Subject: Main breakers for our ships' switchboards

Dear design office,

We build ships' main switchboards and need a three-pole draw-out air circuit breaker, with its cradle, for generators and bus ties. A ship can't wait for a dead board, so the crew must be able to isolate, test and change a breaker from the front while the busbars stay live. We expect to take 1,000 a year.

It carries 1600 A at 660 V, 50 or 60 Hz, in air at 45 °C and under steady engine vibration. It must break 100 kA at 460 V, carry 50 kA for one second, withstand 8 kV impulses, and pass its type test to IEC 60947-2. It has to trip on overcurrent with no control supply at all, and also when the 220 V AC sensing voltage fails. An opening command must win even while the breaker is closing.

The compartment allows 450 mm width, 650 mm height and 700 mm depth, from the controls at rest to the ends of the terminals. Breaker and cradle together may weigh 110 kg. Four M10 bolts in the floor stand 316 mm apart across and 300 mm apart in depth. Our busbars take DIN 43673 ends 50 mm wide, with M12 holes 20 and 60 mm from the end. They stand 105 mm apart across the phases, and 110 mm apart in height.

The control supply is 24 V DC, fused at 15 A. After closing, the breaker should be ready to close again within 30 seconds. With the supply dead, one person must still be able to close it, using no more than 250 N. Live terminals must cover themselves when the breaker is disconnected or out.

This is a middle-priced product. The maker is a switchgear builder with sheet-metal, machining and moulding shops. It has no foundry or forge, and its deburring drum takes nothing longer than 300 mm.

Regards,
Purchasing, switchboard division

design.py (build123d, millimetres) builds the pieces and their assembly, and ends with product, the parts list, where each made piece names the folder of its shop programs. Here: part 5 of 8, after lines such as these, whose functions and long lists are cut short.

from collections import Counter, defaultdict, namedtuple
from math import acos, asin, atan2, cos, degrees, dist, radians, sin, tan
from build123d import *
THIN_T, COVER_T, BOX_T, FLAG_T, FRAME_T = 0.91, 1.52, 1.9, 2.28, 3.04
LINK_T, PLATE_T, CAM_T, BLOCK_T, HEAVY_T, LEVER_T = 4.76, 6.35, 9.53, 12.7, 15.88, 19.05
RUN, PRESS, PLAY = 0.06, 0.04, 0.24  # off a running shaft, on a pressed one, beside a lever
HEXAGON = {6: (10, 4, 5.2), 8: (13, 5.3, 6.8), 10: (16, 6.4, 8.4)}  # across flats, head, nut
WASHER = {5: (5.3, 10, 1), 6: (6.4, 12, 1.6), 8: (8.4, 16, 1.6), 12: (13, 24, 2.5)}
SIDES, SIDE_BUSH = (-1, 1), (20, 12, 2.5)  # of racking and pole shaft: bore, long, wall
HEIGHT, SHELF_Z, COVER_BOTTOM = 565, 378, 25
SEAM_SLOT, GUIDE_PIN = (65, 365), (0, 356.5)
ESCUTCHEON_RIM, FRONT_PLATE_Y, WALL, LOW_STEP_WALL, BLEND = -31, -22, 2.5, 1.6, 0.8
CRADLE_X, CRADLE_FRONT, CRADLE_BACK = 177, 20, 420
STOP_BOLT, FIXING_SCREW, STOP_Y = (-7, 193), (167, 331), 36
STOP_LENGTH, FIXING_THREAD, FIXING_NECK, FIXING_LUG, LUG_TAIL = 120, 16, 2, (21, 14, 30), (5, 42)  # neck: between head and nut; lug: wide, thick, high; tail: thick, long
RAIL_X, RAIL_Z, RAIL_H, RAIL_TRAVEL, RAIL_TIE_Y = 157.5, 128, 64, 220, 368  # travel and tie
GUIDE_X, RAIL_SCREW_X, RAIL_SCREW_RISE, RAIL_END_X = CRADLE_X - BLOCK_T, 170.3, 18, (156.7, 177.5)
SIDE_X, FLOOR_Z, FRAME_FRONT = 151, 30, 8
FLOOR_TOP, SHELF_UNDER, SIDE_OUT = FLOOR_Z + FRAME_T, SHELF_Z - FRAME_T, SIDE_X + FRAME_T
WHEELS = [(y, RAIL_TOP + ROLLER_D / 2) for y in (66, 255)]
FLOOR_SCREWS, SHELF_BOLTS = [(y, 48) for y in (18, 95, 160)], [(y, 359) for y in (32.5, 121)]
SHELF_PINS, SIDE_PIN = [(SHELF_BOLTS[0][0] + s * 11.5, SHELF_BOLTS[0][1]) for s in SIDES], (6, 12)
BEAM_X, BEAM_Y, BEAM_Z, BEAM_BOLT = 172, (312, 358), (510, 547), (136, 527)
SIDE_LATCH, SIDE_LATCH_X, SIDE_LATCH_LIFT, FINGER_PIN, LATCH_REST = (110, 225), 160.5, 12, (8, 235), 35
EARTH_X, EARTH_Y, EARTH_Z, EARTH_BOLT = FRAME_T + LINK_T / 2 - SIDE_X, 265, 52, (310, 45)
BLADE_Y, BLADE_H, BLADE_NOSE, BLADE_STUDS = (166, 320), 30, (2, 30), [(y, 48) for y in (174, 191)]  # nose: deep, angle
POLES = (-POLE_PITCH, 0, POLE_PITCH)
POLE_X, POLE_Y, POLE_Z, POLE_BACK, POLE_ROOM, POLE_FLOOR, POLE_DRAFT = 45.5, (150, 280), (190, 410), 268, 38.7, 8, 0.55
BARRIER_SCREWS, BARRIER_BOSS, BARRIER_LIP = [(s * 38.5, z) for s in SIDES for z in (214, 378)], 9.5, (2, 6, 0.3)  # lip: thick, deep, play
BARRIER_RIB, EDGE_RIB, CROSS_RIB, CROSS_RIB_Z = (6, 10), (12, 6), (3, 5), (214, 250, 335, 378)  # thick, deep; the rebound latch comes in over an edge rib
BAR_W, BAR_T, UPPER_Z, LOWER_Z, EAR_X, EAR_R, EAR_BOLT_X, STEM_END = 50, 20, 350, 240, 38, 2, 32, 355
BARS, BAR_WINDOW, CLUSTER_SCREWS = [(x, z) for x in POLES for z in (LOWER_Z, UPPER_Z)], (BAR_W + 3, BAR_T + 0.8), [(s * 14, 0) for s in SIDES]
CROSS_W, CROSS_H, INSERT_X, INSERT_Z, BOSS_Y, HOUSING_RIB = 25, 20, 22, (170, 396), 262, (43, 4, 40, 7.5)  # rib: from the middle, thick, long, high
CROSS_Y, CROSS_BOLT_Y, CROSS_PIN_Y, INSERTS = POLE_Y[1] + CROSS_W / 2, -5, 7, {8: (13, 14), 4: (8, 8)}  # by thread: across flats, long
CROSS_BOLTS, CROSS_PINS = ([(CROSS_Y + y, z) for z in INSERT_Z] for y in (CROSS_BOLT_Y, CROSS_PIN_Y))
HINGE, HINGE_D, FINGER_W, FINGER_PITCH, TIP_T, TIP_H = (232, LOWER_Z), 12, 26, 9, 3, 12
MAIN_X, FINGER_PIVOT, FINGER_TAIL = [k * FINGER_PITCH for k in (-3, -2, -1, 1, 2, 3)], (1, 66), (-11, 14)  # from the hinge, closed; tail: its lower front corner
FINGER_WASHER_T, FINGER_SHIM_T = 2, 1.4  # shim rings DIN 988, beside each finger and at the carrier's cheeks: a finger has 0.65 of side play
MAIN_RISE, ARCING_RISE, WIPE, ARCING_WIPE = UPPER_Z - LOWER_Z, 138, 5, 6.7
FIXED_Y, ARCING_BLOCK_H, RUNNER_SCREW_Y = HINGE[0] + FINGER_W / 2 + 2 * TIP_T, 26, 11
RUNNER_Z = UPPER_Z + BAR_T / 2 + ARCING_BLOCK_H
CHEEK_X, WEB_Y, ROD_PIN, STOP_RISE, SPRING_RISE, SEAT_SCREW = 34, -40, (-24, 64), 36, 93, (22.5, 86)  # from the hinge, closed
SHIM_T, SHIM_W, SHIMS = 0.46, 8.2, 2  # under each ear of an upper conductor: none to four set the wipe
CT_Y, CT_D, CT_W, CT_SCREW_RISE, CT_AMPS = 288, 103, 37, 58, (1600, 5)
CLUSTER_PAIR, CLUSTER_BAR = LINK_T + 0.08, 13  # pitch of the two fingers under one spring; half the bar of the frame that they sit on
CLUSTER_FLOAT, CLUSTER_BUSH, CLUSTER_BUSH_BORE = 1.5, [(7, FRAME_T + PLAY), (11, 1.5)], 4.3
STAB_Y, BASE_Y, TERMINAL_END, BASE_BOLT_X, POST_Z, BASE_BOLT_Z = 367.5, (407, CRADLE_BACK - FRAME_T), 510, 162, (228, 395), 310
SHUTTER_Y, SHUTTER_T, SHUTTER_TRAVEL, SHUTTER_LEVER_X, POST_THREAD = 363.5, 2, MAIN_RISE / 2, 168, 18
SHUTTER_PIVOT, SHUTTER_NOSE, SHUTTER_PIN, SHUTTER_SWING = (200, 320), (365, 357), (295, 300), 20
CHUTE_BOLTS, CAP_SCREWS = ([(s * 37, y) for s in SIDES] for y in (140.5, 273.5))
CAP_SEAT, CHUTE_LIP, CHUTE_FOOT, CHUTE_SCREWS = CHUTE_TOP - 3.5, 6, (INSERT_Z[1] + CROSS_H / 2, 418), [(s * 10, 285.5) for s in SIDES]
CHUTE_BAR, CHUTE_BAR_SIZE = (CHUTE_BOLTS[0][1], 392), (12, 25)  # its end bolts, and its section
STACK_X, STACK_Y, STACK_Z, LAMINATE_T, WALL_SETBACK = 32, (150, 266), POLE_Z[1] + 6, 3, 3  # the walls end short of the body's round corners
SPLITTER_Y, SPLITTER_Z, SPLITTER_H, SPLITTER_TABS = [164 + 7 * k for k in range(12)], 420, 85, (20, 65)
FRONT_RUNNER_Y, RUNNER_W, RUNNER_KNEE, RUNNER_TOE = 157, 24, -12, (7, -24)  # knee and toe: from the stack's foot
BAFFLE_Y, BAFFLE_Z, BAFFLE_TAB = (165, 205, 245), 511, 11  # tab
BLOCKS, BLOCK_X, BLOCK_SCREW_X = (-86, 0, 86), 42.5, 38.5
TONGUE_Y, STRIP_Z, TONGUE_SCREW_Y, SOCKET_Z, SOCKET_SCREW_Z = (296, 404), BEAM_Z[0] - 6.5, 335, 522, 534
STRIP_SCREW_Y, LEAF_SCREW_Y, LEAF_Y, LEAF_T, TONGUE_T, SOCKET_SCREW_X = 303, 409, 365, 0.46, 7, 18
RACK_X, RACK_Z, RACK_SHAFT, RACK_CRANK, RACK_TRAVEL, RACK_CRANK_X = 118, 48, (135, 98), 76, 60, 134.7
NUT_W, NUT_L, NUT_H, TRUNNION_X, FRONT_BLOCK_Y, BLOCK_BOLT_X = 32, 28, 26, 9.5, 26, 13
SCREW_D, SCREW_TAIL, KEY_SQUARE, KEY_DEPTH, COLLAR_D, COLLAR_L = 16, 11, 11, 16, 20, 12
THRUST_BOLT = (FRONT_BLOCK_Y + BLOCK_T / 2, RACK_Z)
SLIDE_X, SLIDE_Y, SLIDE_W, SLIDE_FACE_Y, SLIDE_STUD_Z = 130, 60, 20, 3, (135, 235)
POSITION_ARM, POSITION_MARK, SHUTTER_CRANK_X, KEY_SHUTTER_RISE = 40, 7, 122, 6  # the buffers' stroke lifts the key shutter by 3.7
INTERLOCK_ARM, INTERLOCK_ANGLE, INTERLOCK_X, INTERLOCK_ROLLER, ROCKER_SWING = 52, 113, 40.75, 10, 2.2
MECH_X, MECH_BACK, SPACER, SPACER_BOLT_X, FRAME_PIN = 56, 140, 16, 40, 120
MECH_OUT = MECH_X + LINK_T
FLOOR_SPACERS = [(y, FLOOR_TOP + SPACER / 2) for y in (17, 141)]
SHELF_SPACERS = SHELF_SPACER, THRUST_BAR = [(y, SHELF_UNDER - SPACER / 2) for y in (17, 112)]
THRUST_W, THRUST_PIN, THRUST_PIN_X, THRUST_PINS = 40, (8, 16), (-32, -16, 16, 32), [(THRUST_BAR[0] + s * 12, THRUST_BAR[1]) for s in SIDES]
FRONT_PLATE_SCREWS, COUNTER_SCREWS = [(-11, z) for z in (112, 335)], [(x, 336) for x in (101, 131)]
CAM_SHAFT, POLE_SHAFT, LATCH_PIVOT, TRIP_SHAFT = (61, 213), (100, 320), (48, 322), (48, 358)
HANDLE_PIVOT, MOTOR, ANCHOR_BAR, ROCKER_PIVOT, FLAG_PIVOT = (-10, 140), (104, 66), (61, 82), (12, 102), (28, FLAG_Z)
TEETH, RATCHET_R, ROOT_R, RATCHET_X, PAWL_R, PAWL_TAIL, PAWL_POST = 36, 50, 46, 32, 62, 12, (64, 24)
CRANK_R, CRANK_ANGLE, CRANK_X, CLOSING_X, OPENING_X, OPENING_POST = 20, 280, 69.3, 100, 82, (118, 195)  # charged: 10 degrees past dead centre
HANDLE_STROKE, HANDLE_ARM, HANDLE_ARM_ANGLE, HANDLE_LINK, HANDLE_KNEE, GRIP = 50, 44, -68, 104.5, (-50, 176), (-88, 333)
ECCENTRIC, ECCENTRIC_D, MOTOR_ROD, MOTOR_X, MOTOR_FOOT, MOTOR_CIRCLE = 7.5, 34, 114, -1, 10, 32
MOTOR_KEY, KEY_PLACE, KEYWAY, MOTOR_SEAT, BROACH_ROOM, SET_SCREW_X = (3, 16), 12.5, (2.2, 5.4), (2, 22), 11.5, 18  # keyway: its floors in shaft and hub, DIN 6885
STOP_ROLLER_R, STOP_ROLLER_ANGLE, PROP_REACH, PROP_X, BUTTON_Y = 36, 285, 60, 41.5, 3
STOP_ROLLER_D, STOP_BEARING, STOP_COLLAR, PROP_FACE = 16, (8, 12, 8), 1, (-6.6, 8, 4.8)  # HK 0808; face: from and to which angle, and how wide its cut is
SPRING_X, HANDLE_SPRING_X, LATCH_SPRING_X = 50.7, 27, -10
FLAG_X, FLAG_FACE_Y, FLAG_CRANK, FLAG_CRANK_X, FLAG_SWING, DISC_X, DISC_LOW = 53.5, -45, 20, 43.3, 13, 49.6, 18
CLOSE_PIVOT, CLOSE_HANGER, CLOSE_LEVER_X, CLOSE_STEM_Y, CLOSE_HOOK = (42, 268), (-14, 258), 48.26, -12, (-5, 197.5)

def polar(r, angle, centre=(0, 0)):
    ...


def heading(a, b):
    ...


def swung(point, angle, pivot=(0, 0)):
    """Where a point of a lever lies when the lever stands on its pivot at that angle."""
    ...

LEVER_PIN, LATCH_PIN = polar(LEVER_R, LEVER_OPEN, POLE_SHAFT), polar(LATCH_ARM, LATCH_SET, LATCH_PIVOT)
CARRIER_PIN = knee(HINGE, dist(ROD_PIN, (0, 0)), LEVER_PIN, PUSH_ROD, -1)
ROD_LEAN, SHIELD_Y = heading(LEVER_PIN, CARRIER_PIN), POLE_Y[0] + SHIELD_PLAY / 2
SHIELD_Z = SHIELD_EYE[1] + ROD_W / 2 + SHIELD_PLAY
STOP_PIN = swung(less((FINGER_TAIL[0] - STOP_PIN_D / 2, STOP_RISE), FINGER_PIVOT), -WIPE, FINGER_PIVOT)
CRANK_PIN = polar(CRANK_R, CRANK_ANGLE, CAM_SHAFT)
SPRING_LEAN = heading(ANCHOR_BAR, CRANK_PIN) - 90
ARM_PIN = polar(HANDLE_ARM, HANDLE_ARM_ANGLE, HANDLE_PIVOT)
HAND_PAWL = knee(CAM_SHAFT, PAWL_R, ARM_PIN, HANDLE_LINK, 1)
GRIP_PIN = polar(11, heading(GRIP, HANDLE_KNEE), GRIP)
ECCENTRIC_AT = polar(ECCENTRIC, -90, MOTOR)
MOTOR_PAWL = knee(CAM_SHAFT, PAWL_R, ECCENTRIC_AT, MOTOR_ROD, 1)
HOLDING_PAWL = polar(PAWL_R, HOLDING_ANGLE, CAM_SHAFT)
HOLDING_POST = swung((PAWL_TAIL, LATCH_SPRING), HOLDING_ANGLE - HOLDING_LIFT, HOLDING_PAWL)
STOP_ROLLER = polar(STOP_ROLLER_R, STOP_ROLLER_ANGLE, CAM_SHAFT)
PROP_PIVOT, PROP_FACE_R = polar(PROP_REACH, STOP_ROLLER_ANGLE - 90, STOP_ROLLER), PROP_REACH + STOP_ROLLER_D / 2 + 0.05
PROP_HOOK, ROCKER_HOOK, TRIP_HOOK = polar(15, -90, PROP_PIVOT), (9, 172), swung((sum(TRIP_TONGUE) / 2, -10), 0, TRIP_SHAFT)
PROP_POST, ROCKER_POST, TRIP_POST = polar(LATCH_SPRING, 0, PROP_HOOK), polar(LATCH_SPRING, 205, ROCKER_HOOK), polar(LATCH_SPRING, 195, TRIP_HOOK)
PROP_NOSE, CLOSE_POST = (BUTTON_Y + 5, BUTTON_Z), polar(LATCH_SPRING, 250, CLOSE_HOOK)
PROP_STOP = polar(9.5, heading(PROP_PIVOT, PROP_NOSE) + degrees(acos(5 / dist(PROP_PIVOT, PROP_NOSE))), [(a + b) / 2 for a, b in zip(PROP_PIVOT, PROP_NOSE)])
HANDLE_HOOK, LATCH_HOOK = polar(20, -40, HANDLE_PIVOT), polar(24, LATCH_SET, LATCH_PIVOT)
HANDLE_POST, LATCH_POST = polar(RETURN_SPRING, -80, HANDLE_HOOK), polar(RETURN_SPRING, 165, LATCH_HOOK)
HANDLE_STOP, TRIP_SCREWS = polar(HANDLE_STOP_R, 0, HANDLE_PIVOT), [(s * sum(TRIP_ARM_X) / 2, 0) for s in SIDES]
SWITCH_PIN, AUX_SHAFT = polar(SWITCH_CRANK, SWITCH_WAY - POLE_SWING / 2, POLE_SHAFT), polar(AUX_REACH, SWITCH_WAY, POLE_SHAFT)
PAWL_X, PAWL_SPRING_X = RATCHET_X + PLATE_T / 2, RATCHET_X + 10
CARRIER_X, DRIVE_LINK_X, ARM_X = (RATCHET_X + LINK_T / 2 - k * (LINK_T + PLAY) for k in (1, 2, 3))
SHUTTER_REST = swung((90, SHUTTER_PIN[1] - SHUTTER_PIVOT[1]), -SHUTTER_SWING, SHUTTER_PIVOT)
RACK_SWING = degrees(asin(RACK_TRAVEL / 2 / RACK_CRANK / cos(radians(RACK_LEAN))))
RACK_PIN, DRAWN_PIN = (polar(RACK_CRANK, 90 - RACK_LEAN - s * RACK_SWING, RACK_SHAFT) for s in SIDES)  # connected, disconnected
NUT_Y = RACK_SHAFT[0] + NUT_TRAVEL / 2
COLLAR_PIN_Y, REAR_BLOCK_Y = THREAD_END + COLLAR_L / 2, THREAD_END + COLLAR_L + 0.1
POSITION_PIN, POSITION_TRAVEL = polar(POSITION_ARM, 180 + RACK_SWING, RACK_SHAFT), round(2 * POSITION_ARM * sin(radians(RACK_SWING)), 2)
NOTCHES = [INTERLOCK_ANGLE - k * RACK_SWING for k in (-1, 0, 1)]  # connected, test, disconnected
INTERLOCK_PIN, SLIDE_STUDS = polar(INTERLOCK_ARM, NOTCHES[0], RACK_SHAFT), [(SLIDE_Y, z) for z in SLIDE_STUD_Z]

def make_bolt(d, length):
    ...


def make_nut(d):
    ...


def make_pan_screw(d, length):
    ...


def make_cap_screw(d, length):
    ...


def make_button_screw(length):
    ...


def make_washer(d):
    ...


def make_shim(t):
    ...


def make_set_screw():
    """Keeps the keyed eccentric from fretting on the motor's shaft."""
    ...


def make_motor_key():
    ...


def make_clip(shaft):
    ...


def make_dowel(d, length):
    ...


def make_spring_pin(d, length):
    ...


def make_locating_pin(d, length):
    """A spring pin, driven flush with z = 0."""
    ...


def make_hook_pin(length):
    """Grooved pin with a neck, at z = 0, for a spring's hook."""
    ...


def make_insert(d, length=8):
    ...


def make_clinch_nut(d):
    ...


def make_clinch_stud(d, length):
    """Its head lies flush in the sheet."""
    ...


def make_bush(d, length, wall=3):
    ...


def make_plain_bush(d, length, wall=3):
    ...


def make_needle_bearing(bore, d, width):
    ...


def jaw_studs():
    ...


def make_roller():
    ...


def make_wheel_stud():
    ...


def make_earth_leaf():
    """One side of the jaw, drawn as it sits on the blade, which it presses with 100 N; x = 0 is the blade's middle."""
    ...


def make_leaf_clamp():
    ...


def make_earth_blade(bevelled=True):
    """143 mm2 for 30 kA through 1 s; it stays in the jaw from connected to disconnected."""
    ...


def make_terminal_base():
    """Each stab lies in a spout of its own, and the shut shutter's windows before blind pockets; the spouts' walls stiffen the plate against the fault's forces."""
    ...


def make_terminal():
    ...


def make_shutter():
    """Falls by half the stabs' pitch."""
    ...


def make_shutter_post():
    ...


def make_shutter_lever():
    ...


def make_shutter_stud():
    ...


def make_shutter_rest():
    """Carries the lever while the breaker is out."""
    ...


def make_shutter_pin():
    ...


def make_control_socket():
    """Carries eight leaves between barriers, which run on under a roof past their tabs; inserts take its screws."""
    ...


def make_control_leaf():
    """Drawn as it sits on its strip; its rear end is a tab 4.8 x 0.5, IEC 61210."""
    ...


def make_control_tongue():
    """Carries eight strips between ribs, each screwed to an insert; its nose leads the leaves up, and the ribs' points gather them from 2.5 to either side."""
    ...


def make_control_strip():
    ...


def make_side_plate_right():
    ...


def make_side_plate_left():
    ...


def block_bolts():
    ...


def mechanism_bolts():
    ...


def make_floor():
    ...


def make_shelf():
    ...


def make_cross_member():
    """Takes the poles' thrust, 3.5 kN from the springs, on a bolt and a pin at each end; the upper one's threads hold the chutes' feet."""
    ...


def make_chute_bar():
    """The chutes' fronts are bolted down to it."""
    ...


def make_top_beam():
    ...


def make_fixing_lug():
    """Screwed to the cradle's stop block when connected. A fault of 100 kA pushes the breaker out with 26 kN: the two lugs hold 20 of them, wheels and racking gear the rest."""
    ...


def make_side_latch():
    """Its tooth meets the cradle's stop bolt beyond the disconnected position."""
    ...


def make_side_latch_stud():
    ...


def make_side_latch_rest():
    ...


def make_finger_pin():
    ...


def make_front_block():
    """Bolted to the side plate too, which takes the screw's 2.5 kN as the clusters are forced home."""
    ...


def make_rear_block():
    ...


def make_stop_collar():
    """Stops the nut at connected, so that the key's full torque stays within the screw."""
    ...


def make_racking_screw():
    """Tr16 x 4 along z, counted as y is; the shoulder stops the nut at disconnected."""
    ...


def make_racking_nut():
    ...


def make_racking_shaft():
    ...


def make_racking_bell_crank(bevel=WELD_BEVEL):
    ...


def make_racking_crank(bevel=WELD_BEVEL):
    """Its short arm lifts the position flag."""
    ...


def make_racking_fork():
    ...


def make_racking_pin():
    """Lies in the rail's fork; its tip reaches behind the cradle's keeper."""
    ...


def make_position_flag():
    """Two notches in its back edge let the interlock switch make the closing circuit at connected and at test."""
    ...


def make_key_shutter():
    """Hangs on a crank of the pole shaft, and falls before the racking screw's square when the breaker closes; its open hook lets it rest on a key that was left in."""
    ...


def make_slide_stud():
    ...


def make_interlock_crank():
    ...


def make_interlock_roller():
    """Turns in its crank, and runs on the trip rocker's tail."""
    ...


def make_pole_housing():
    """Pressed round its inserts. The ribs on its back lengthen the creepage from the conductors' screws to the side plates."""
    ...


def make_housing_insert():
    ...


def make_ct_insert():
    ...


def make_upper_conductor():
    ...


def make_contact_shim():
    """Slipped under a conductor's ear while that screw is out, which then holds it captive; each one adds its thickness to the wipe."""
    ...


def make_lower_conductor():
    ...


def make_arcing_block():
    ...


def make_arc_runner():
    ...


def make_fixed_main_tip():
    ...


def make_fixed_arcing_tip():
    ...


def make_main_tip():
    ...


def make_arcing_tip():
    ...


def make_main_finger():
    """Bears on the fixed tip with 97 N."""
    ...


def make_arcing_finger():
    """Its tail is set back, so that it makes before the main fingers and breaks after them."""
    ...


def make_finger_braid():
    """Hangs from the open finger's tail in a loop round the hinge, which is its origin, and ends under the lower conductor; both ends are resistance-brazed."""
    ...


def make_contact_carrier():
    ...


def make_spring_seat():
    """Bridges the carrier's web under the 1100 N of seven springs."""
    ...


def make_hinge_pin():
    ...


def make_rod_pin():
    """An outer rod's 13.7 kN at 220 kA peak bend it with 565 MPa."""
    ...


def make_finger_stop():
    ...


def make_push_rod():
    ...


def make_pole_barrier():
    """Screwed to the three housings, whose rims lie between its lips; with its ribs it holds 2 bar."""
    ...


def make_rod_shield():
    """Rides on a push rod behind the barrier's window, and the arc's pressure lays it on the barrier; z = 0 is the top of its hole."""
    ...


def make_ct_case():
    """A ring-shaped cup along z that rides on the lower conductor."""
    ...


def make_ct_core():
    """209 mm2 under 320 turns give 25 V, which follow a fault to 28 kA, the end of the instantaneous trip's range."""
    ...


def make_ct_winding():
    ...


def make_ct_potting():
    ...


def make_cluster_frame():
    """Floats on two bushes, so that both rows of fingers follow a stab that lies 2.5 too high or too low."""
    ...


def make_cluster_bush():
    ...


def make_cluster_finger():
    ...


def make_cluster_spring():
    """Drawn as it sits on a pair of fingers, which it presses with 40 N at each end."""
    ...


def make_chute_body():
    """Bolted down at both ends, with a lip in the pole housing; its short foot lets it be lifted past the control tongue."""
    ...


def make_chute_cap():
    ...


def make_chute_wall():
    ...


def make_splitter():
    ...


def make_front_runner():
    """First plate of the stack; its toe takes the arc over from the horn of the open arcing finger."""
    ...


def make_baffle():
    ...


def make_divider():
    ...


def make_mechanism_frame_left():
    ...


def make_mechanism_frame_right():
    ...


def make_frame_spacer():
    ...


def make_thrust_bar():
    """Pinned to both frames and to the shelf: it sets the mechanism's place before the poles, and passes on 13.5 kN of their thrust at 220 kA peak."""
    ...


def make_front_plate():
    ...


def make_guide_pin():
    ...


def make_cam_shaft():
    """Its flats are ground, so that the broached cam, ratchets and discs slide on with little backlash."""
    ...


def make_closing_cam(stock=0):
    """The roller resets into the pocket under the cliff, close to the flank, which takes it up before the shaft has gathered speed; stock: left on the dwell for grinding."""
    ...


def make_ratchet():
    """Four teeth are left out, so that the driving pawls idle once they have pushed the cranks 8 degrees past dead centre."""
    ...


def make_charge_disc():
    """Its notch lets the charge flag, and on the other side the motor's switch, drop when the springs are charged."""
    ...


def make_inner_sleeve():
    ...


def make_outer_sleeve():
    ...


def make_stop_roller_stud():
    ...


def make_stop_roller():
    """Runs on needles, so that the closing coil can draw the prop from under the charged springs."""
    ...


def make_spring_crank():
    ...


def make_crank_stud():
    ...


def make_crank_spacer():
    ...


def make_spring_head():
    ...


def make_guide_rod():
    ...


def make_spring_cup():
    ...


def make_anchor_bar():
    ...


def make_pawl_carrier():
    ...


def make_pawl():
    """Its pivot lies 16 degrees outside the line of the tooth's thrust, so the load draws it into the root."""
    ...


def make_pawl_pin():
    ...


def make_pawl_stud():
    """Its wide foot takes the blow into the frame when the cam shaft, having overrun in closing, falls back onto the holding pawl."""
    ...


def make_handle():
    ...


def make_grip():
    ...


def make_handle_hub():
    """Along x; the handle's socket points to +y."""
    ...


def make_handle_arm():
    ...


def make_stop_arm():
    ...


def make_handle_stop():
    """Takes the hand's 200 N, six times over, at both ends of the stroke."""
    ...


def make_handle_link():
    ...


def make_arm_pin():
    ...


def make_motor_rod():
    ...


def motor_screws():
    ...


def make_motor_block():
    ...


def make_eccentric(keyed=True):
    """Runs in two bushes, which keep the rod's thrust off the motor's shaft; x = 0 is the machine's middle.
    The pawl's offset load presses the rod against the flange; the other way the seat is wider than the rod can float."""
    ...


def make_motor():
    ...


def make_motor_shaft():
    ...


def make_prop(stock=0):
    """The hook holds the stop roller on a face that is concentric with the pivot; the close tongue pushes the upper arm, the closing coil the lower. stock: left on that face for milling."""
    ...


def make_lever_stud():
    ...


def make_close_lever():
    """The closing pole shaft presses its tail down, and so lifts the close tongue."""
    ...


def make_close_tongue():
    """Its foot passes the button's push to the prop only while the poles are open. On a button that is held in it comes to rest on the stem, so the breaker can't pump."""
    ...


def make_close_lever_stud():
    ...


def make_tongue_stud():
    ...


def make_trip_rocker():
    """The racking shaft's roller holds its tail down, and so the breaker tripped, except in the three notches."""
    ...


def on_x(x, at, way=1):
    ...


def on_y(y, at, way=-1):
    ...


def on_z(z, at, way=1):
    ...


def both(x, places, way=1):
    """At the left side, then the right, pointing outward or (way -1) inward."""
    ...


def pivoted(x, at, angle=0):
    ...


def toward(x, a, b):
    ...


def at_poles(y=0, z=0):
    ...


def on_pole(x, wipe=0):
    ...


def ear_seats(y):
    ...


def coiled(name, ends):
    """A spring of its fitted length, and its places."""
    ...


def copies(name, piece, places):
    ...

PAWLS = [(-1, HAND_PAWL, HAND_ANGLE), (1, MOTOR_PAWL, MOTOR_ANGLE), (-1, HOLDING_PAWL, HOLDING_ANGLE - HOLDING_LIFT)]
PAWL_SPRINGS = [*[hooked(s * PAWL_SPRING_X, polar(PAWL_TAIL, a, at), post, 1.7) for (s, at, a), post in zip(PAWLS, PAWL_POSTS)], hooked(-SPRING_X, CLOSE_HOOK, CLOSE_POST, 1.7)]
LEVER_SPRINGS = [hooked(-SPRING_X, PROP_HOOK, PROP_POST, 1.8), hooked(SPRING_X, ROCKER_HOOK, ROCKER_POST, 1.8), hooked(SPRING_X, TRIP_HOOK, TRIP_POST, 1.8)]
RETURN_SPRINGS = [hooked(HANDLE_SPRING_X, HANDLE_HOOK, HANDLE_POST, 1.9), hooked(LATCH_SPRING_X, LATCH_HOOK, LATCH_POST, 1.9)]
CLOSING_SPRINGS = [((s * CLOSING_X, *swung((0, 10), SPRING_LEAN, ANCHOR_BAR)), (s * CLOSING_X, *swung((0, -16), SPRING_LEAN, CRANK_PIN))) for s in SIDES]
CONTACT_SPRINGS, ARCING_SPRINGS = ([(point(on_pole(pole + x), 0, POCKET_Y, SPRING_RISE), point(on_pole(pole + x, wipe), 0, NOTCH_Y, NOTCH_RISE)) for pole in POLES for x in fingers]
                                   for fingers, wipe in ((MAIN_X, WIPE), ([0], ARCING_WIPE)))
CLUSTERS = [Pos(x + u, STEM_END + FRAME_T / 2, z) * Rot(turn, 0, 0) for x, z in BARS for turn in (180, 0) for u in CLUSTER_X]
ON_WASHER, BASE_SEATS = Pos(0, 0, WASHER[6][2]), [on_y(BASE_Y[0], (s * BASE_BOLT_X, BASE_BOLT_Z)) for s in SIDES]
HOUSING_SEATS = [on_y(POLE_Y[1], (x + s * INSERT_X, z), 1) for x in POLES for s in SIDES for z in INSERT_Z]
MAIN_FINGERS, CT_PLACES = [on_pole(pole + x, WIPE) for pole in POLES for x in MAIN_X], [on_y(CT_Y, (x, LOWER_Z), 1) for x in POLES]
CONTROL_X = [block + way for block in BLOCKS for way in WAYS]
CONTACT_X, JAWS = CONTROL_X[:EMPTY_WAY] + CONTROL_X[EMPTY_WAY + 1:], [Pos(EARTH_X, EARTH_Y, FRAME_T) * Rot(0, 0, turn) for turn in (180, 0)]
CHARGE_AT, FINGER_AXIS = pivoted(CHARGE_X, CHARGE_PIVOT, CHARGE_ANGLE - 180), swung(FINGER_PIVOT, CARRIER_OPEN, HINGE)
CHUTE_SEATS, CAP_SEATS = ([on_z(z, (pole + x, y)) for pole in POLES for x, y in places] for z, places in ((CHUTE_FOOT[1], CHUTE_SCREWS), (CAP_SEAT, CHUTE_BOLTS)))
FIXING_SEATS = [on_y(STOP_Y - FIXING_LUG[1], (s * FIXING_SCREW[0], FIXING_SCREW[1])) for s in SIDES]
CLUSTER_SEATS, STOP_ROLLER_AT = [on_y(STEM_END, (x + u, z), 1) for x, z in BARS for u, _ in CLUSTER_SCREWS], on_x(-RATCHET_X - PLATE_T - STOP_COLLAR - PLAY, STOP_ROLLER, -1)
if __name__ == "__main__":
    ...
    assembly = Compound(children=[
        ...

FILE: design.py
        *copies("Rail screw nut", make_nut(6), [on_y(-LINK_T, (s * RAIL_SCREW_X, RAIL_Z + RAIL_SCREW_RISE)) for s in SIDES]),  # Rail screw nut
        *copies("Earth leaf", make_earth_leaf(), JAWS),  # Earth leaf
        *copies("Leaf clamp", make_leaf_clamp(), [at * Pos(0, 0, BOX_T) for at in JAWS]),  # Leaf clamp
        *copies("Jaw stud", make_clinch_stud(6, 16), [on_z(0, at) for at in jaw_studs()]),  # Jaw stud
        *copies("Jaw nut", make_nut(6), [on_z(FRAME_T + BOX_T + FLAG_T, at) for at in jaw_studs()]),  # Jaw nut
        on_x(FRAME_T - CRADLE_X, EARTH_BOLT) * make_bolt(8, 20),  # Earth bolt-1
        on_x(-CRADLE_X - FRAME_T, EARTH_BOLT, -1) * make_washer(8),  # Earth washer-1
        on_x(-CRADLE_X - FRAME_T - WASHER[8][2], EARTH_BOLT, -1) * make_nut(8),  # Earth nut-1
        Location() * make_terminal_base(),  # Terminal base-1
        *copies("Terminal base bolt", make_bolt(6, 20), [at * ON_WASHER for at in BASE_SEATS]),  # Terminal base bolt
        *copies("Terminal base nut", make_clinch_nut(6), [on_y(CRADLE_BACK, (s * BASE_BOLT_X, z), 1) for s in SIDES for z in (*POST_Z, BASE_BOLT_Z)]),  # Terminal base nut
        *copies("Terminal base washer", make_washer(6), BASE_SEATS),  # Terminal base washer
        *copies("Terminal", make_terminal(), [Pos(x, 0, z) for x, z in BARS]),  # Terminal
        *copies("Terminal screw", make_cap_screw(6, 25), [at * ON_WASHER for at in ear_seats(BASE_Y[1])]),  # Terminal screw
        *copies("Terminal washer", make_washer(6), ear_seats(BASE_Y[1])),  # Terminal washer
        Location() * make_shutter(),  # Shutter-1
        *copies("Shutter post", make_shutter_post(), [on_y(BASE_Y[0], (s * BASE_BOLT_X, z)) for s in SIDES for z in POST_Z]),  # Shutter post
        *copies("Shutter clip", make_clip(8), [on_y(SHUTTER_Y - PLAY, (s * BASE_BOLT_X, z)) * Rot(0, 0, -90) for s in SIDES for z in POST_Z]),  # Shutter clip
        *copies("Shutter lever", make_shutter_lever(), [pivoted(s * (SHUTTER_LEVER_X + FRAME_T / 2), SHUTTER_PIVOT) for s in SIDES]),  # Shutter lever
        *copies("Shutter stud", make_shutter_stud(), both(CRADLE_X, [SHUTTER_PIVOT], -1)),  # Shutter stud
        *copies("Shutter rest", make_shutter_rest(), both(CRADLE_X, [SHUTTER_REST], -1)),  # Shutter rest
        *copies("Shutter lever clip", make_clip(8), both(SHUTTER_LEVER_X - PLAY, [SHUTTER_PIVOT], -1)),  # Shutter lever clip
        *copies("Control socket", make_control_socket(), [Pos(x, 0, 0) for x in BLOCKS]),  # Control socket
        *copies("Socket insert", make_insert(4), [on_y(BASE_Y[1], (x + s * SOCKET_SCREW_X, SOCKET_SCREW_Z), 1) for x in BLOCKS for s in SIDES]),  # Socket insert
        *copies("Leaf insert", make_insert(3, TONGUE_T), [on_z(SOCKET_Z, (x, LEAF_SCREW_Y), -1) for x in CONTROL_X]),  # Leaf insert
        *copies("Socket screw", make_pan_screw(4, 10), [on_y(CRADLE_BACK, (x + s * SOCKET_SCREW_X, SOCKET_SCREW_Z), 1) for x in BLOCKS for s in SIDES]),  # Socket screw
        *copies("Control leaf", make_control_leaf(), [Pos(x, 0, 0) for x in CONTACT_X]),  # Control leaf
        *copies("Leaf screw", make_pan_screw(3, 6), [on_z(SOCKET_Z - LEAF_T, (x, LEAF_SCREW_Y), -1) for x in CONTACT_X]),  # Leaf screw

        Location() * make_floor(),  # Floor-1
        Location() * make_shelf(),  # Shelf-1
        Location() * make_side_plate_left(),  # Side plate left-1
        Location() * make_side_plate_right(),  # Side plate right-1
        *copies("Side bolt", make_bolt(6, 10), both(SIDE_OUT, [*SHELF_BOLTS, CHUTE_BAR])),  # Side bolt
        *copies("Floor screw", make_button_screw(8), both(SIDE_OUT, FLOOR_SCREWS)),  # Floor screw
        *copies("Floor nut", make_clinch_nut(5), both(SIDE_X - FRAME_T, FLOOR_SCREWS, -1)),  # Floor nut
        *copies("Shelf nut", make_clinch_nut(6), both(SIDE_X - FRAME_T, SHELF_BOLTS, -1)),  # Shelf nut
        *copies("Cross member bolt", make_bolt(8, 16), both(SIDE_OUT, CROSS_BOLTS)),  # Cross member bolt
        *copies("Cross member", make_cross_member(), [Pos(0, CROSS_Y, z) for z in INSERT_Z]),  # Cross member
        *copies("Side pin", make_locating_pin(*SIDE_PIN), both(SIDE_OUT, SHELF_PINS + CROSS_PINS)),  # Side pin
        Location() * make_chute_bar(),  # Chute bar-1
        Pos(EARTH_X, 0, 0) * make_earth_blade(),  # Earth blade-1
        *copies("Blade stud", make_clinch_stud(6, 20), [on_x(-SIDE_OUT, at) for at in BLADE_STUDS]),  # Blade stud
        *copies("Blade washer", make_washer(6), [on_x(EARTH_X + LINK_T / 2, at) for at in BLADE_STUDS]),  # Blade washer
        *copies("Blade nut", make_nut(6), [on_x(EARTH_X + LINK_T / 2, at) * ON_WASHER for at in BLADE_STUDS]),  # Blade nut
        Location() * make_top_beam(),  # Top beam-1
        *copies("Beam bolt", make_bolt(6, 10), [on_y(BEAM_Y[0] + FLAG_T, (s * BEAM_BOLT[0], BEAM_BOLT[1]), 1) for s in SIDES]),  # Beam bolt
        *copies("Beam nut", make_clinch_nut(6), [on_y(BEAM_Y[0] - FRAME_T, (s * BEAM_BOLT[0], BEAM_BOLT[1])) for s in SIDES]),  # Beam nut
        *copies("Control tongue", make_control_tongue(), [Pos(x, 0, 0) for x in BLOCKS]),  # Control tongue
        *copies("Strip insert", make_insert(3, TONGUE_T), [on_z(STRIP_Z, (x, STRIP_SCREW_Y)) for x in CONTROL_X]),  # Strip insert
        *copies("Tongue screw", make_pan_screw(4, 20), [on_z(STRIP_Z - TONGUE_T, (x + s * BLOCK_SCREW_X, TONGUE_SCREW_Y), -1) for x in BLOCKS for s in SIDES]),  # Tongue screw
        *copies("Tongue nut", make_clinch_nut(4), [on_z(BEAM_Z[0] + FLAG_T, (x + s * BLOCK_SCREW_X, TONGUE_SCREW_Y)) for x in BLOCKS for s in SIDES]),  # Tongue nut
        *copies("Control strip", make_control_strip(), [Pos(x, 0, 0) for x in CONTACT_X]),  # Control strip
        *copies("Strip screw", make_pan_screw(3, 6), [on_z(STRIP_Z + THIN_T, (x, STRIP_SCREW_Y)) for x in CONTACT_X]),  # Strip screw
        *copies("Wheel", make_roller(), both(SIDE_OUT + 3.15, WHEELS)),  # Wheel
        *copies("Wheel stud", make_wheel_stud(), both(SIDE_OUT, WHEELS)),  # Wheel stud
        *copies("Wheel washer", make_washer(12), both(SIDE_OUT, WHEELS)),  # Wheel washer
        *copies("Wheel nut", make_nut(10), both(SIDE_X, WHEELS, -1)),  # Wheel nut
        *copies("Fixing lug", make_fixing_lug(), [Pos(s * SIDE_OUT, STOP_Y, FIXING_SCREW[1]) * Rot(0, 90 - 90 * s, 0) for s in SIDES]),  # Fixing lug
        *copies("Fixing washer", make_washer(8), FIXING_SEATS),  # Fixing washer
        *copies("Fixing nut", make_nut(8), [at * Pos(0, 0, WASHER[8][2]) for at in FIXING_SEATS]),  # Fixing nut
        *copies("Fixing screw", make_cap_screw(8, 35), [at * Pos(0, 0, WASHER[8][2] + HEXAGON[8][2] + FIXING_NECK) for at in FIXING_SEATS]),  # Fixing screw
        *copies("Side latch", make_side_latch(), [pivoted(s * (SIDE_LATCH_X + LINK_T / 2), SIDE_LATCH) for s in SIDES]),  # Side latch
        *copies("Side latch stud", make_side_latch_stud(), both(SIDE_OUT, [SIDE_LATCH])),  # Side latch stud
        *copies("Side latch clip", make_clip(8), both(SIDE_LATCH_X + LINK_T + PLAY, [SIDE_LATCH])),  # Side latch clip
        *copies("Side latch rest", make_side_latch_rest(), both(SIDE_OUT, [polar(LATCH_REST, 180, SIDE_LATCH)])),  # Side latch rest
        *copies("Finger pin", make_finger_pin(), both(SIDE_LATCH_X + LINK_T, [FINGER_PIN])),  # Finger pin
        *copies("Shutter pin", make_shutter_pin(), both(SIDE_OUT, [SHUTTER_PIN])),  # Shutter pin

        Pos(RACK_X, FRONT_BLOCK_Y, RACK_Z) * make_front_block(),  # Front block-1
        Pos(RACK_X, REAR_BLOCK_Y, RACK_Z) * make_rear_block(),  # Rear block-1
        *copies("Block bolt", make_bolt(6, 12), [on_z(FLOOR_Z, at, -1) for at in block_bolts()]),  # Block bolt
        on_x(SIDE_OUT, THRUST_BOLT) * make_button_screw(12),  # Thrust bolt-1
        on_y(0, (RACK_X, RACK_Z), 1) * make_racking_screw(),  # Racking screw-1
        on_y(COLLAR_PIN_Y, (RACK_X, RACK_Z), 1) * make_stop_collar(),  # Stop collar-1
        Pos(RACK_X, COLLAR_PIN_Y, RACK_Z) * make_spring_pin(5, COLLAR_D),  # Collar pin-1
        Pos(RACK_X, NUT_Y, RACK_Z) * make_racking_nut(),  # Racking nut-1
        *copies("Trunnion", make_dowel(8, 16), [on_x(RACK_X + s * TRUNNION_X, (NUT_Y, RACK_Z), s) for s in SIDES]),  # Trunnion
        on_x(0, RACK_SHAFT) * make_racking_shaft(),  # Racking shaft-1
        pivoted(-RACK_CRANK_X - CAM_T / 2, RACK_SHAFT, RACK_SWING) * make_racking_crank(),  # Racking crank-1
        pivoted(RACK_CRANK_X + CAM_T / 2, RACK_SHAFT, RACK_SWING) * make_racking_bell_crank(),  # Racking bell crank-1
        pivoted(2 * RACK_X - RACK_CRANK_X - CAM_T / 2, RACK_SHAFT, RACK_SWING) * make_racking_fork(),  # Racking fork-1
        *copies("Racking pin", make_racking_pin(), both(RACK_CRANK_X, [RACK_PIN])),  # Racking pin
        *copies("Side bush", make_bush(*SIDE_BUSH), both(SIDE_OUT, [RACK_SHAFT, POLE_SHAFT])),  # Side bush
        *copies("Slide driver", make_dowel(4, 18), [on_x(-RACK_CRANK_X - CAM_T, POSITION_PIN), on_x(SHUTTER_CRANK_X - CAM_T / 2, SWITCH_PIN)]),  # Slide driver
        Location() * make_position_flag(),  # Position flag-1
        Location() * make_key_shutter(),  # Key shutter-1
        *copies("Slide stud", make_slide_stud(), both(SIDE_X, SLIDE_STUDS, -1)),  # Slide stud
        *copies("Slide clip", make_clip(8), both(SLIDE_X - BOX_T - PLAY, SLIDE_STUDS, -1)),  # Slide clip
        pivoted(INTERLOCK_X - PLATE_T / 2, RACK_SHAFT, NOTCHES[0]) * make_interlock_crank(),  # Interlock crank-1
        on_x(INTERLOCK_X + PLAY, INTERLOCK_PIN, -1) * make_interlock_roller(),  # Interlock roller-1
        on_x(INTERLOCK_X - PLATE_T - PLAY, INTERLOCK_PIN, -1) * make_clip(8),  # Interlock clip-1

        *copies("Pole housing", make_pole_housing(), at_poles()),  # Pole housing
        *copies("Housing insert", make_housing_insert(), HOUSING_SEATS),  # Housing insert
        *copies("Housing bolt", make_bolt(8, 35), [at * Pos(0, 0, CROSS_W) for at in HOUSING_SEATS]),  # Housing bolt
        *copies("Upper conductor", make_upper_conductor(), at_poles(0, UPPER_Z)),  # Upper conductor
        *copies("Contact shim", make_contact_shim(), [Pos(x + s * EAR_BOLT_X, POLE_BACK - k * SHIM_T, UPPER_Z) for x in POLES for k in range(SHIMS) for s in SIDES]),  # Contact shim
        *copies("Lower conductor", make_lower_conductor(), at_poles(0, LOWER_Z)),  # Lower conductor
        *copies("Conductor screw", make_cap_screw(6, 25), [at * ON_WASHER for at in ear_seats(POLE_Y[1])]),  # Conductor screw
        *copies("Conductor washer", make_washer(6), ear_seats(POLE_Y[1])),  # Conductor washer
        *copies("Arcing block", make_arcing_block(), at_poles(FIXED_Y, UPPER_Z + BAR_T / 2)),  # Arcing block
        *copies("Arc runner", make_arc_runner(), at_poles(FIXED_Y, RUNNER_Z)),  # Arc runner
        *copies("Runner screw", make_cap_screw(5, 12), at_poles(FIXED_Y + RUNNER_SCREW_Y, RUNNER_Z + BOX_T)),  # Runner screw
        *copies("Fixed main tip", make_fixed_main_tip(), at_poles(FIXED_Y - TIP_T, UPPER_Z)),  # Fixed main tip
        *copies("Fixed arcing tip", make_fixed_arcing_tip(), at_poles(FIXED_Y - TIP_T, LOWER_Z + ARCING_RISE)),  # Fixed arcing tip
        *copies("Main finger", make_main_finger(), MAIN_FINGERS),  # Main finger
        *copies("Main tip", make_main_tip(), [at * Pos(0, FINGER_W / 2, MAIN_RISE) for at in MAIN_FINGERS]),  # Main tip
        *copies("Arcing finger", make_arcing_finger(), [on_pole(x, ARCING_WIPE) for x in POLES]),  # Arcing finger
        *copies("Arcing tip", make_arcing_tip(), [on_pole(x, ARCING_WIPE) * Pos(0, FINGER_W / 2, ARCING_RISE) for x in POLES]),  # Arcing tip
        *copies("Contact carrier", make_contact_carrier(), [on_pole(x) for x in POLES]),  # Contact carrier
        *copies("Spring seat", make_spring_seat(), [on_pole(x) for x in POLES]),  # Spring seat
        *copies("Seat screw", make_pan_screw(3, 10), [on_pole(x) * on_y(WEB_Y, (s * SEAT_SCREW[0], SEAT_SCREW[1])) for x in POLES for s in SIDES]),  # Seat screw
        *copies("Contact spring", *coiled("Contact", CONTACT_SPRINGS)),  # Contact spring
        *copies("Arcing spring", *coiled("Arcing", ARCING_SPRINGS)),  # Arcing spring
        *copies("Hinge pin", make_hinge_pin(), [on_x(x, HINGE) for x in POLES]),  # Hinge pin
        *copies("Finger pivot", make_hinge_pin(), [on_x(x, FINGER_AXIS) for x in POLES]),  # Finger pivot
        *copies("Finger washer", make_shim(FINGER_WASHER_T), [on_x(pole + (k - 3.5) * FINGER_PITCH + FINGER_WASHER_T / 2, FINGER_AXIS) for pole in POLES for k in range(8)]),  # Finger washer
        *copies("Finger shim", make_shim(FINGER_SHIM_T), [on_x(pole + s * CHEEK_X, FINGER_AXIS, s) for pole in POLES for s in SIDES]),  # Finger shim
        *copies("Main braid", make_finger_braid(), [pivoted(pole + x, HINGE) for pole in POLES for x in MAIN_X]),  # Main braid
        *copies("Arcing braid", make_finger_braid(), [pivoted(x, HINGE) for x in POLES]),  # Arcing braid
        *copies("Rod pin", make_rod_pin(), [on_x(x, CARRIER_PIN) for x in POLES]),  # Rod pin
        *copies("Finger stop", make_finger_stop(), [on_pole(x) * on_x(0, STOP_PIN) for x in POLES]),  # Finger stop
        *copies("Push rod", make_push_rod(), [toward(x, LEVER_PIN, CARRIER_PIN) for x in POLES]),  # Push rod
        Location() * make_pole_barrier(),  # Pole barrier-1
        *copies("Barrier screw", make_pan_screw(3.5, 25), [on_y(POLE_Y[0] - LAMINATE_T - BARRIER_RIB[1], (pole + x, z)) for pole in POLES for x, z in BARRIER_SCREWS]),  # Barrier screw
        *copies("Rod shield", make_rod_shield(), at_poles(SHIELD_Y, SHIELD_Z)),  # Rod shield
        *copies("CT case", make_ct_case(), CT_PLACES),  # CT case
        *copies("CT core", make_ct_core(), CT_PLACES),  # CT core
        *copies("CT winding", make_ct_winding(), CT_PLACES),  # CT winding
        *copies("CT potting", make_ct_potting(), CT_PLACES),  # CT potting
        *copies("CT insert", make_ct_insert(), [on_y(POLE_Y[1], (x, LOWER_Z + CT_SCREW_RISE), 1) for x in POLES]),  # CT insert
        *copies("CT screw", make_pan_screw(4, 16), [on_y(CT_Y + 2, (x, LOWER_Z + CT_SCREW_RISE), 1) for x in POLES]),  # CT screw
        *copies("Cluster frame", make_cluster_frame(), [Pos(x, STEM_END, z) for x, z in BARS]),  # Cluster frame
        *copies("Cluster bush", make_cluster_bush(), CLUSTER_SEATS),  # Cluster bush
        *copies("Cluster screw", make_cap_screw(4, 12), [at * Pos(0, 0, sum(long for _, long in CLUSTER_BUSH)) for at in CLUSTER_SEATS]),  # Cluster screw
        *copies("Cluster finger", make_cluster_finger(), [at * Pos(s * CLUSTER_PAIR / 2, 0, 0) for at in CLUSTERS for s in SIDES]),  # Cluster finger
        *copies("Cluster spring", make_cluster_spring(), CLUSTERS),  # Cluster spring

        *copies("Chute body", make_chute_body(), at_poles()),  # Chute body
        *copies("Chute cap", make_chute_cap(), at_poles()),  # Chute cap
        *copies("Cap screw", make_pan_screw(3.5, 16), [on_z(CAP_SEAT, (pole + x, y)) for pole in POLES for x, y in CAP_SCREWS]),  # Cap screw
        *copies("Chute washer", make_washer(5), CHUTE_SEATS),  # Chute washer
        *copies("Cap washer", make_washer(6), CAP_SEATS),  # Cap washer
        *copies("Chute screw", make_cap_screw(5, 20), [at * Pos(0, 0, WASHER[5][2]) for at in CHUTE_SEATS]),  # Chute screw
        *copies("Chute bolt", make_cap_screw(6, 140), [at * Pos(0, 0, WASHER[6][2]) for at in CAP_SEATS]),  # Chute bolt
        *copies("Chute wall", make_chute_wall(), [Pos(x + s * (STACK_X + LAMINATE_T / 2), 0, 0) for x in POLES for s in SIDES]),  # Chute wall
        *copies("Splitter", make_splitter(), [Pos(x, y, SPLITTER_Z) for x in POLES for y in SPLITTER_Y]),  # Splitter
        *copies("Front runner", make_front_runner(), at_poles(FRONT_RUNNER_Y, SPLITTER_Z)),  # Front runner
        *copies("Baffle", make_baffle(), [Pos(x, y, BAFFLE_Z) for x in POLES for y in BAFFLE_Y]),  # Baffle
        *copies("Divider", make_divider(), at_poles()),  # Divider

        Pos(-MECH_X - LINK_T / 2, 0, 0) * make_mechanism_frame_left(),  # Mechanism frame left-1
        Pos(MECH_X + LINK_T / 2, 0, 0) * make_mechanism_frame_right(),  # Mechanism frame right-1
        *copies("Frame spacer", make_frame_spacer(), [pivoted(0, at) for at in (*FLOOR_SPACERS, SHELF_SPACER)]),  # Frame spacer
        pivoted(0, THRUST_BAR) * make_thrust_bar(),  # Thrust bar-1
        *copies("Thrust pin", make_locating_pin(*THRUST_PIN), both(MECH_OUT, THRUST_PINS) + [on_z(SHELF_Z, (x, THRUST_BAR[0])) for x in THRUST_PIN_X]),  # Thrust pin
        *copies("Spacer screw", make_cap_screw(6, 12), both(MECH_OUT, FLOOR_SPACERS + SHELF_SPACERS)),  # Spacer screw
        *copies("Floor bolt", make_bolt(6, 12), [on_z(FLOOR_Z, at, -1) for at in mechanism_bolts()]),  # Floor bolt
        *copies("Shelf bolt", make_bolt(6, 12), [on_z(SHELF_Z, (0, y)) for y, _ in SHELF_SPACERS]),  # Shelf bolt
        Location() * make_front_plate(),  # Front plate-1
        on_y(FRONT_PLATE_Y + 1, GUIDE_PIN, 1) * make_guide_pin(),  # Guide pin-1
        *copies("Front plate screw", make_pan_screw(5, 8), both(MECH_OUT + BOX_T, FRONT_PLATE_SCREWS)),  # Front plate screw
        pivoted(0, CAM_SHAFT, CRANK_ANGLE) * make_cam_shaft(),  # Cam shaft-1
        *copies("Cam bush", make_bush(16, 16), both(MECH_X, [CAM_SHAFT], -1)),  # Cam bush
        pivoted(0, CAM_SHAFT) * make_closing_cam(),  # Closing cam-1
        *copies("Inner sleeve", make_inner_sleeve(), both(0, [CAM_SHAFT])),  # Inner sleeve
        *copies("Ratchet", make_ratchet(), [pivoted(s * PAWL_X, CAM_SHAFT) for s in SIDES]),  # Ratchet
        *copies("Outer sleeve", make_outer_sleeve(), both(0, [CAM_SHAFT])),  # Outer sleeve
        *copies("Charge disc", make_charge_disc(), [pivoted(s * (DISC_X + FRAME_T / 2), CAM_SHAFT) for s in SIDES]),  # Charge disc
        on_x(-RATCHET_X - PLATE_T, STOP_ROLLER, -1) * make_stop_roller_stud(),  # Stop roller stud-1
        STOP_ROLLER_AT * make_stop_roller(),  # Stop roller-1
        STOP_ROLLER_AT * make_needle_bearing(*STOP_BEARING),  # Stop bearing-1
        STOP_ROLLER_AT * Pos(0, 0, STOP_BEARING[2] + PLAY) * make_clip(8),  # Stop roller clip-1
        *copies("Spring crank", make_spring_crank(), [pivoted(s * (CRANK_X + BLOCK_T / 2), CAM_SHAFT, CRANK_ANGLE) for s in SIDES]),  # Spring crank
        *copies("Crank cross pin", make_spring_pin(5, 28), [pivoted(s * (CRANK_X + BLOCK_T / 2), CAM_SHAFT, CRANK_ANGLE) for s in SIDES]),  # Crank cross pin
        *copies("Crank stud", make_crank_stud(), both(CRANK_X + BLOCK_T, [CRANK_PIN])),  # Crank stud
        *copies("Crank spacer", make_crank_spacer(), both(CRANK_X + BLOCK_T, [CRANK_PIN])),  # Crank spacer
        *copies("Spring head", make_spring_head(), [pivoted(s * CLOSING_X, CRANK_PIN, SPRING_LEAN) for s in SIDES]),  # Spring head
        *copies("Guide rod", make_guide_rod(), [pivoted(s * CLOSING_X, CRANK_PIN, SPRING_LEAN) for s in SIDES]),  # Guide rod
        *copies("Spring cup", make_spring_cup(), [pivoted(s * CLOSING_X, ANCHOR_BAR, SPRING_LEAN) for s in SIDES]),  # Spring cup
        *copies("Closing spring", *coiled("Closing", CLOSING_SPRINGS)),  # Closing spring
        pivoted(0, ANCHOR_BAR, SPRING_LEAN) * make_anchor_bar(),  # Anchor bar-1
        *copies("Pawl carrier", make_pawl_carrier(), [pivoted(s * CARRIER_X, CAM_SHAFT, a) for s, _, a in PAWLS[:2]]),  # Pawl carrier

        *copies("Pawl", make_pawl(), [pivoted(s * PAWL_X, at, a) for s, at, a in PAWLS]),  # Pawl
        *copies("Pawl pin", make_pawl_pin(), [on_x(s * (RATCHET_X + PLATE_T + PLAY), at, -s) for s, at, _ in PAWLS[:2]]),  # Pawl pin
        *copies("Pawl clip", make_clip(8), [on_x(s * (ARM_X + LINK_T / 2), at, -s) for s, at, _ in PAWLS[:2]]),  # Pawl clip
        on_x(-MECH_X, HOLDING_PAWL) * make_pawl_stud(),  # Pawl stud-1
        on_x(PLAY - RATCHET_X, HOLDING_PAWL) * make_clip(8),  # Pawl stud clip-1
        *copies("Pawl hook pin", make_hook_pin(12), [on_x(s * PAWL_SPRING_X, polar(PAWL_TAIL, a, at), s) for s, at, a in PAWLS]),  # Pawl hook pin
        *copies("Carrier hook pin", make_hook_pin(16), [on_x(s * PAWL_SPRING_X, swung(PAWL_POST, a, CAM_SHAFT), s) for s, _, a in PAWLS[:2]]),  # Carrier hook pin
        on_x(-PAWL_SPRING_X, HOLDING_POST) * make_hook_pin(20),  # Holding hook pin-1
        *copies("Pawl spring", *coiled("Pawl", PAWL_SPRINGS)),  # Pawl spring
        pivoted(0, HANDLE_PIVOT) * make_handle(),  # Handle-1
        pivoted(0, GRIP, heading(HANDLE_KNEE, GRIP) - 90) * make_grip(),  # Grip-1
        on_x(0, GRIP_PIN) * make_spring_pin(3, 16),  # Grip pin-1
        toward(0, HANDLE_PIVOT, HANDLE_KNEE) * make_handle_hub(),  # Handle hub-1
        on_x(-FRAME_PIN / 2, HANDLE_PIVOT) * make_dowel(12, FRAME_PIN),  # Handle pin-1
        toward(-ARM_X, HANDLE_PIVOT, ARM_PIN) * make_handle_arm(),  # Handle arm-1
        pivoted(ARM_X, HANDLE_PIVOT) * make_stop_arm(),  # Stop arm-1
        on_x(MECH_X, HANDLE_STOP, -1) * make_handle_stop(),  # Handle stop-1
        on_x(MECH_OUT, HANDLE_STOP) * make_washer(8),  # Handle stop washer-1
        on_x(MECH_OUT + WASHER[8][2], HANDLE_STOP) * make_nut(8),  # Handle stop nut-1
        on_x(HANDLE_SPRING_X, HANDLE_HOOK) * make_hook_pin(12),  # Handle hook pin-1
        on_x(HANDLE_SPRING_X, HANDLE_POST, -1) * make_hook_pin(35),  # Handle post-1
        toward(-DRIVE_LINK_X, ARM_PIN, HAND_PAWL) * make_handle_link(),  # Handle link-1
        on_x(LINK_T / 2 - CARRIER_X, ARM_PIN) * make_arm_pin(),  # Arm pin-1
        on_x(LINK_T / 2 + PLAY - ARM_X, ARM_PIN) * make_clip(8),  # Arm clip-1
        *copies("Return spring", *coiled("Return", RETURN_SPRINGS)),  # Return spring
        on_x(MOTOR_X, MOTOR) * make_motor(),  # Motor-1
        on_x(MOTOR_X, MOTOR) * make_motor_shaft(),  # Motor shaft-1
        pivoted(MOTOR_X, MOTOR) * make_motor_block(),  # Motor block-1
        *copies("Motor screw", make_cap_screw(4, 20), [on_x(MOTOR_X + HEAVY_T, swung(at, 0, MOTOR)) for at in motor_screws()]),  # Motor screw
        on_x(MOTOR_X + HEAVY_T, MOTOR, -1) * make_plain_bush(16, 12),  # Motor bush-1
        on_x(MECH_X, MOTOR, -1) * make_bush(16, 16),  # Eccentric bush-1
        pivoted(0, MOTOR) * make_eccentric(),  # Eccentric-1
        on_y(MOTOR[0] + KEYWAY[0], (MOTOR_X + KEY_PLACE, MOTOR[1]), 1) * make_motor_key(),  # Motor key-1
        pivoted(SET_SCREW_X, MOTOR) * Pos(0, 0, 9) * make_set_screw(),  # Set screw-1
        toward(DRIVE_LINK_X, ECCENTRIC_AT, MOTOR_PAWL) * make_motor_rod(),  # Motor rod-1
        pivoted(-PROP_X - LINK_T / 2, PROP_PIVOT) * make_prop(),  # Prop-1
        on_x(-MECH_OUT, PROP_STOP) * make_dowel(4, 20),  # Prop stop-1
        pivoted(-CLOSE_LEVER_X - FRAME_T / 2, CLOSE_PIVOT) * make_close_lever(),  # Close lever-1
        on_x(-MECH_X, CLOSE_PIVOT) * make_close_lever_stud(),  # Close lever stud-1
        on_x(-CLOSE_LEVER_X, CLOSE_HANGER) * make_tongue_stud(),  # Tongue stud-1
        Pos(-PROP_X - LINK_T / 2, 0, 0) * make_close_tongue(),  # Close tongue-1
        *copies("Close clip", make_clip(8), [on_x(PLAY - CLOSE_LEVER_X, CLOSE_PIVOT), on_x(PLAY - PROP_X, CLOSE_HANGER)]),  # Close clip
        pivoted(PROP_X + LINK_T / 2, ROCKER_PIVOT) * make_trip_rocker(),  # Trip rocker-1
        *copies("Lever stud", make_lever_stud(), [on_x(s * MECH_X, at, -s) for s, at in zip(SIDES, (PROP_PIVOT, ROCKER_PIVOT))]),  # Lever stud
        *copies("Lever clip", make_clip(8), [on_x(s * (PROP_X - PLAY), at, -s) for s, at in zip(SIDES, (PROP_PIVOT, ROCKER_PIVOT))]),  # Lever clip
        *copies("Lever hook pin", make_hook_pin(12), [on_x(s * SPRING_X, at, s) for s, at in ((-1, PROP_HOOK), (1, ROCKER_HOOK), (1, TRIP_HOOK), (-1, CLOSE_HOOK))]),  # Lever hook pin
        *copies("Frame hook pin", make_hook_pin(12), [on_x(s * SPRING_X, at, -s) for s, at in ((-1, PROP_POST), (1, ROCKER_POST), (1, TRIP_POST), (-1, CLOSE_POST))]),  # Frame hook pin
        *copies("Lever spring", *coiled("Lever", LEVER_SPRINGS)),  # Lever spring
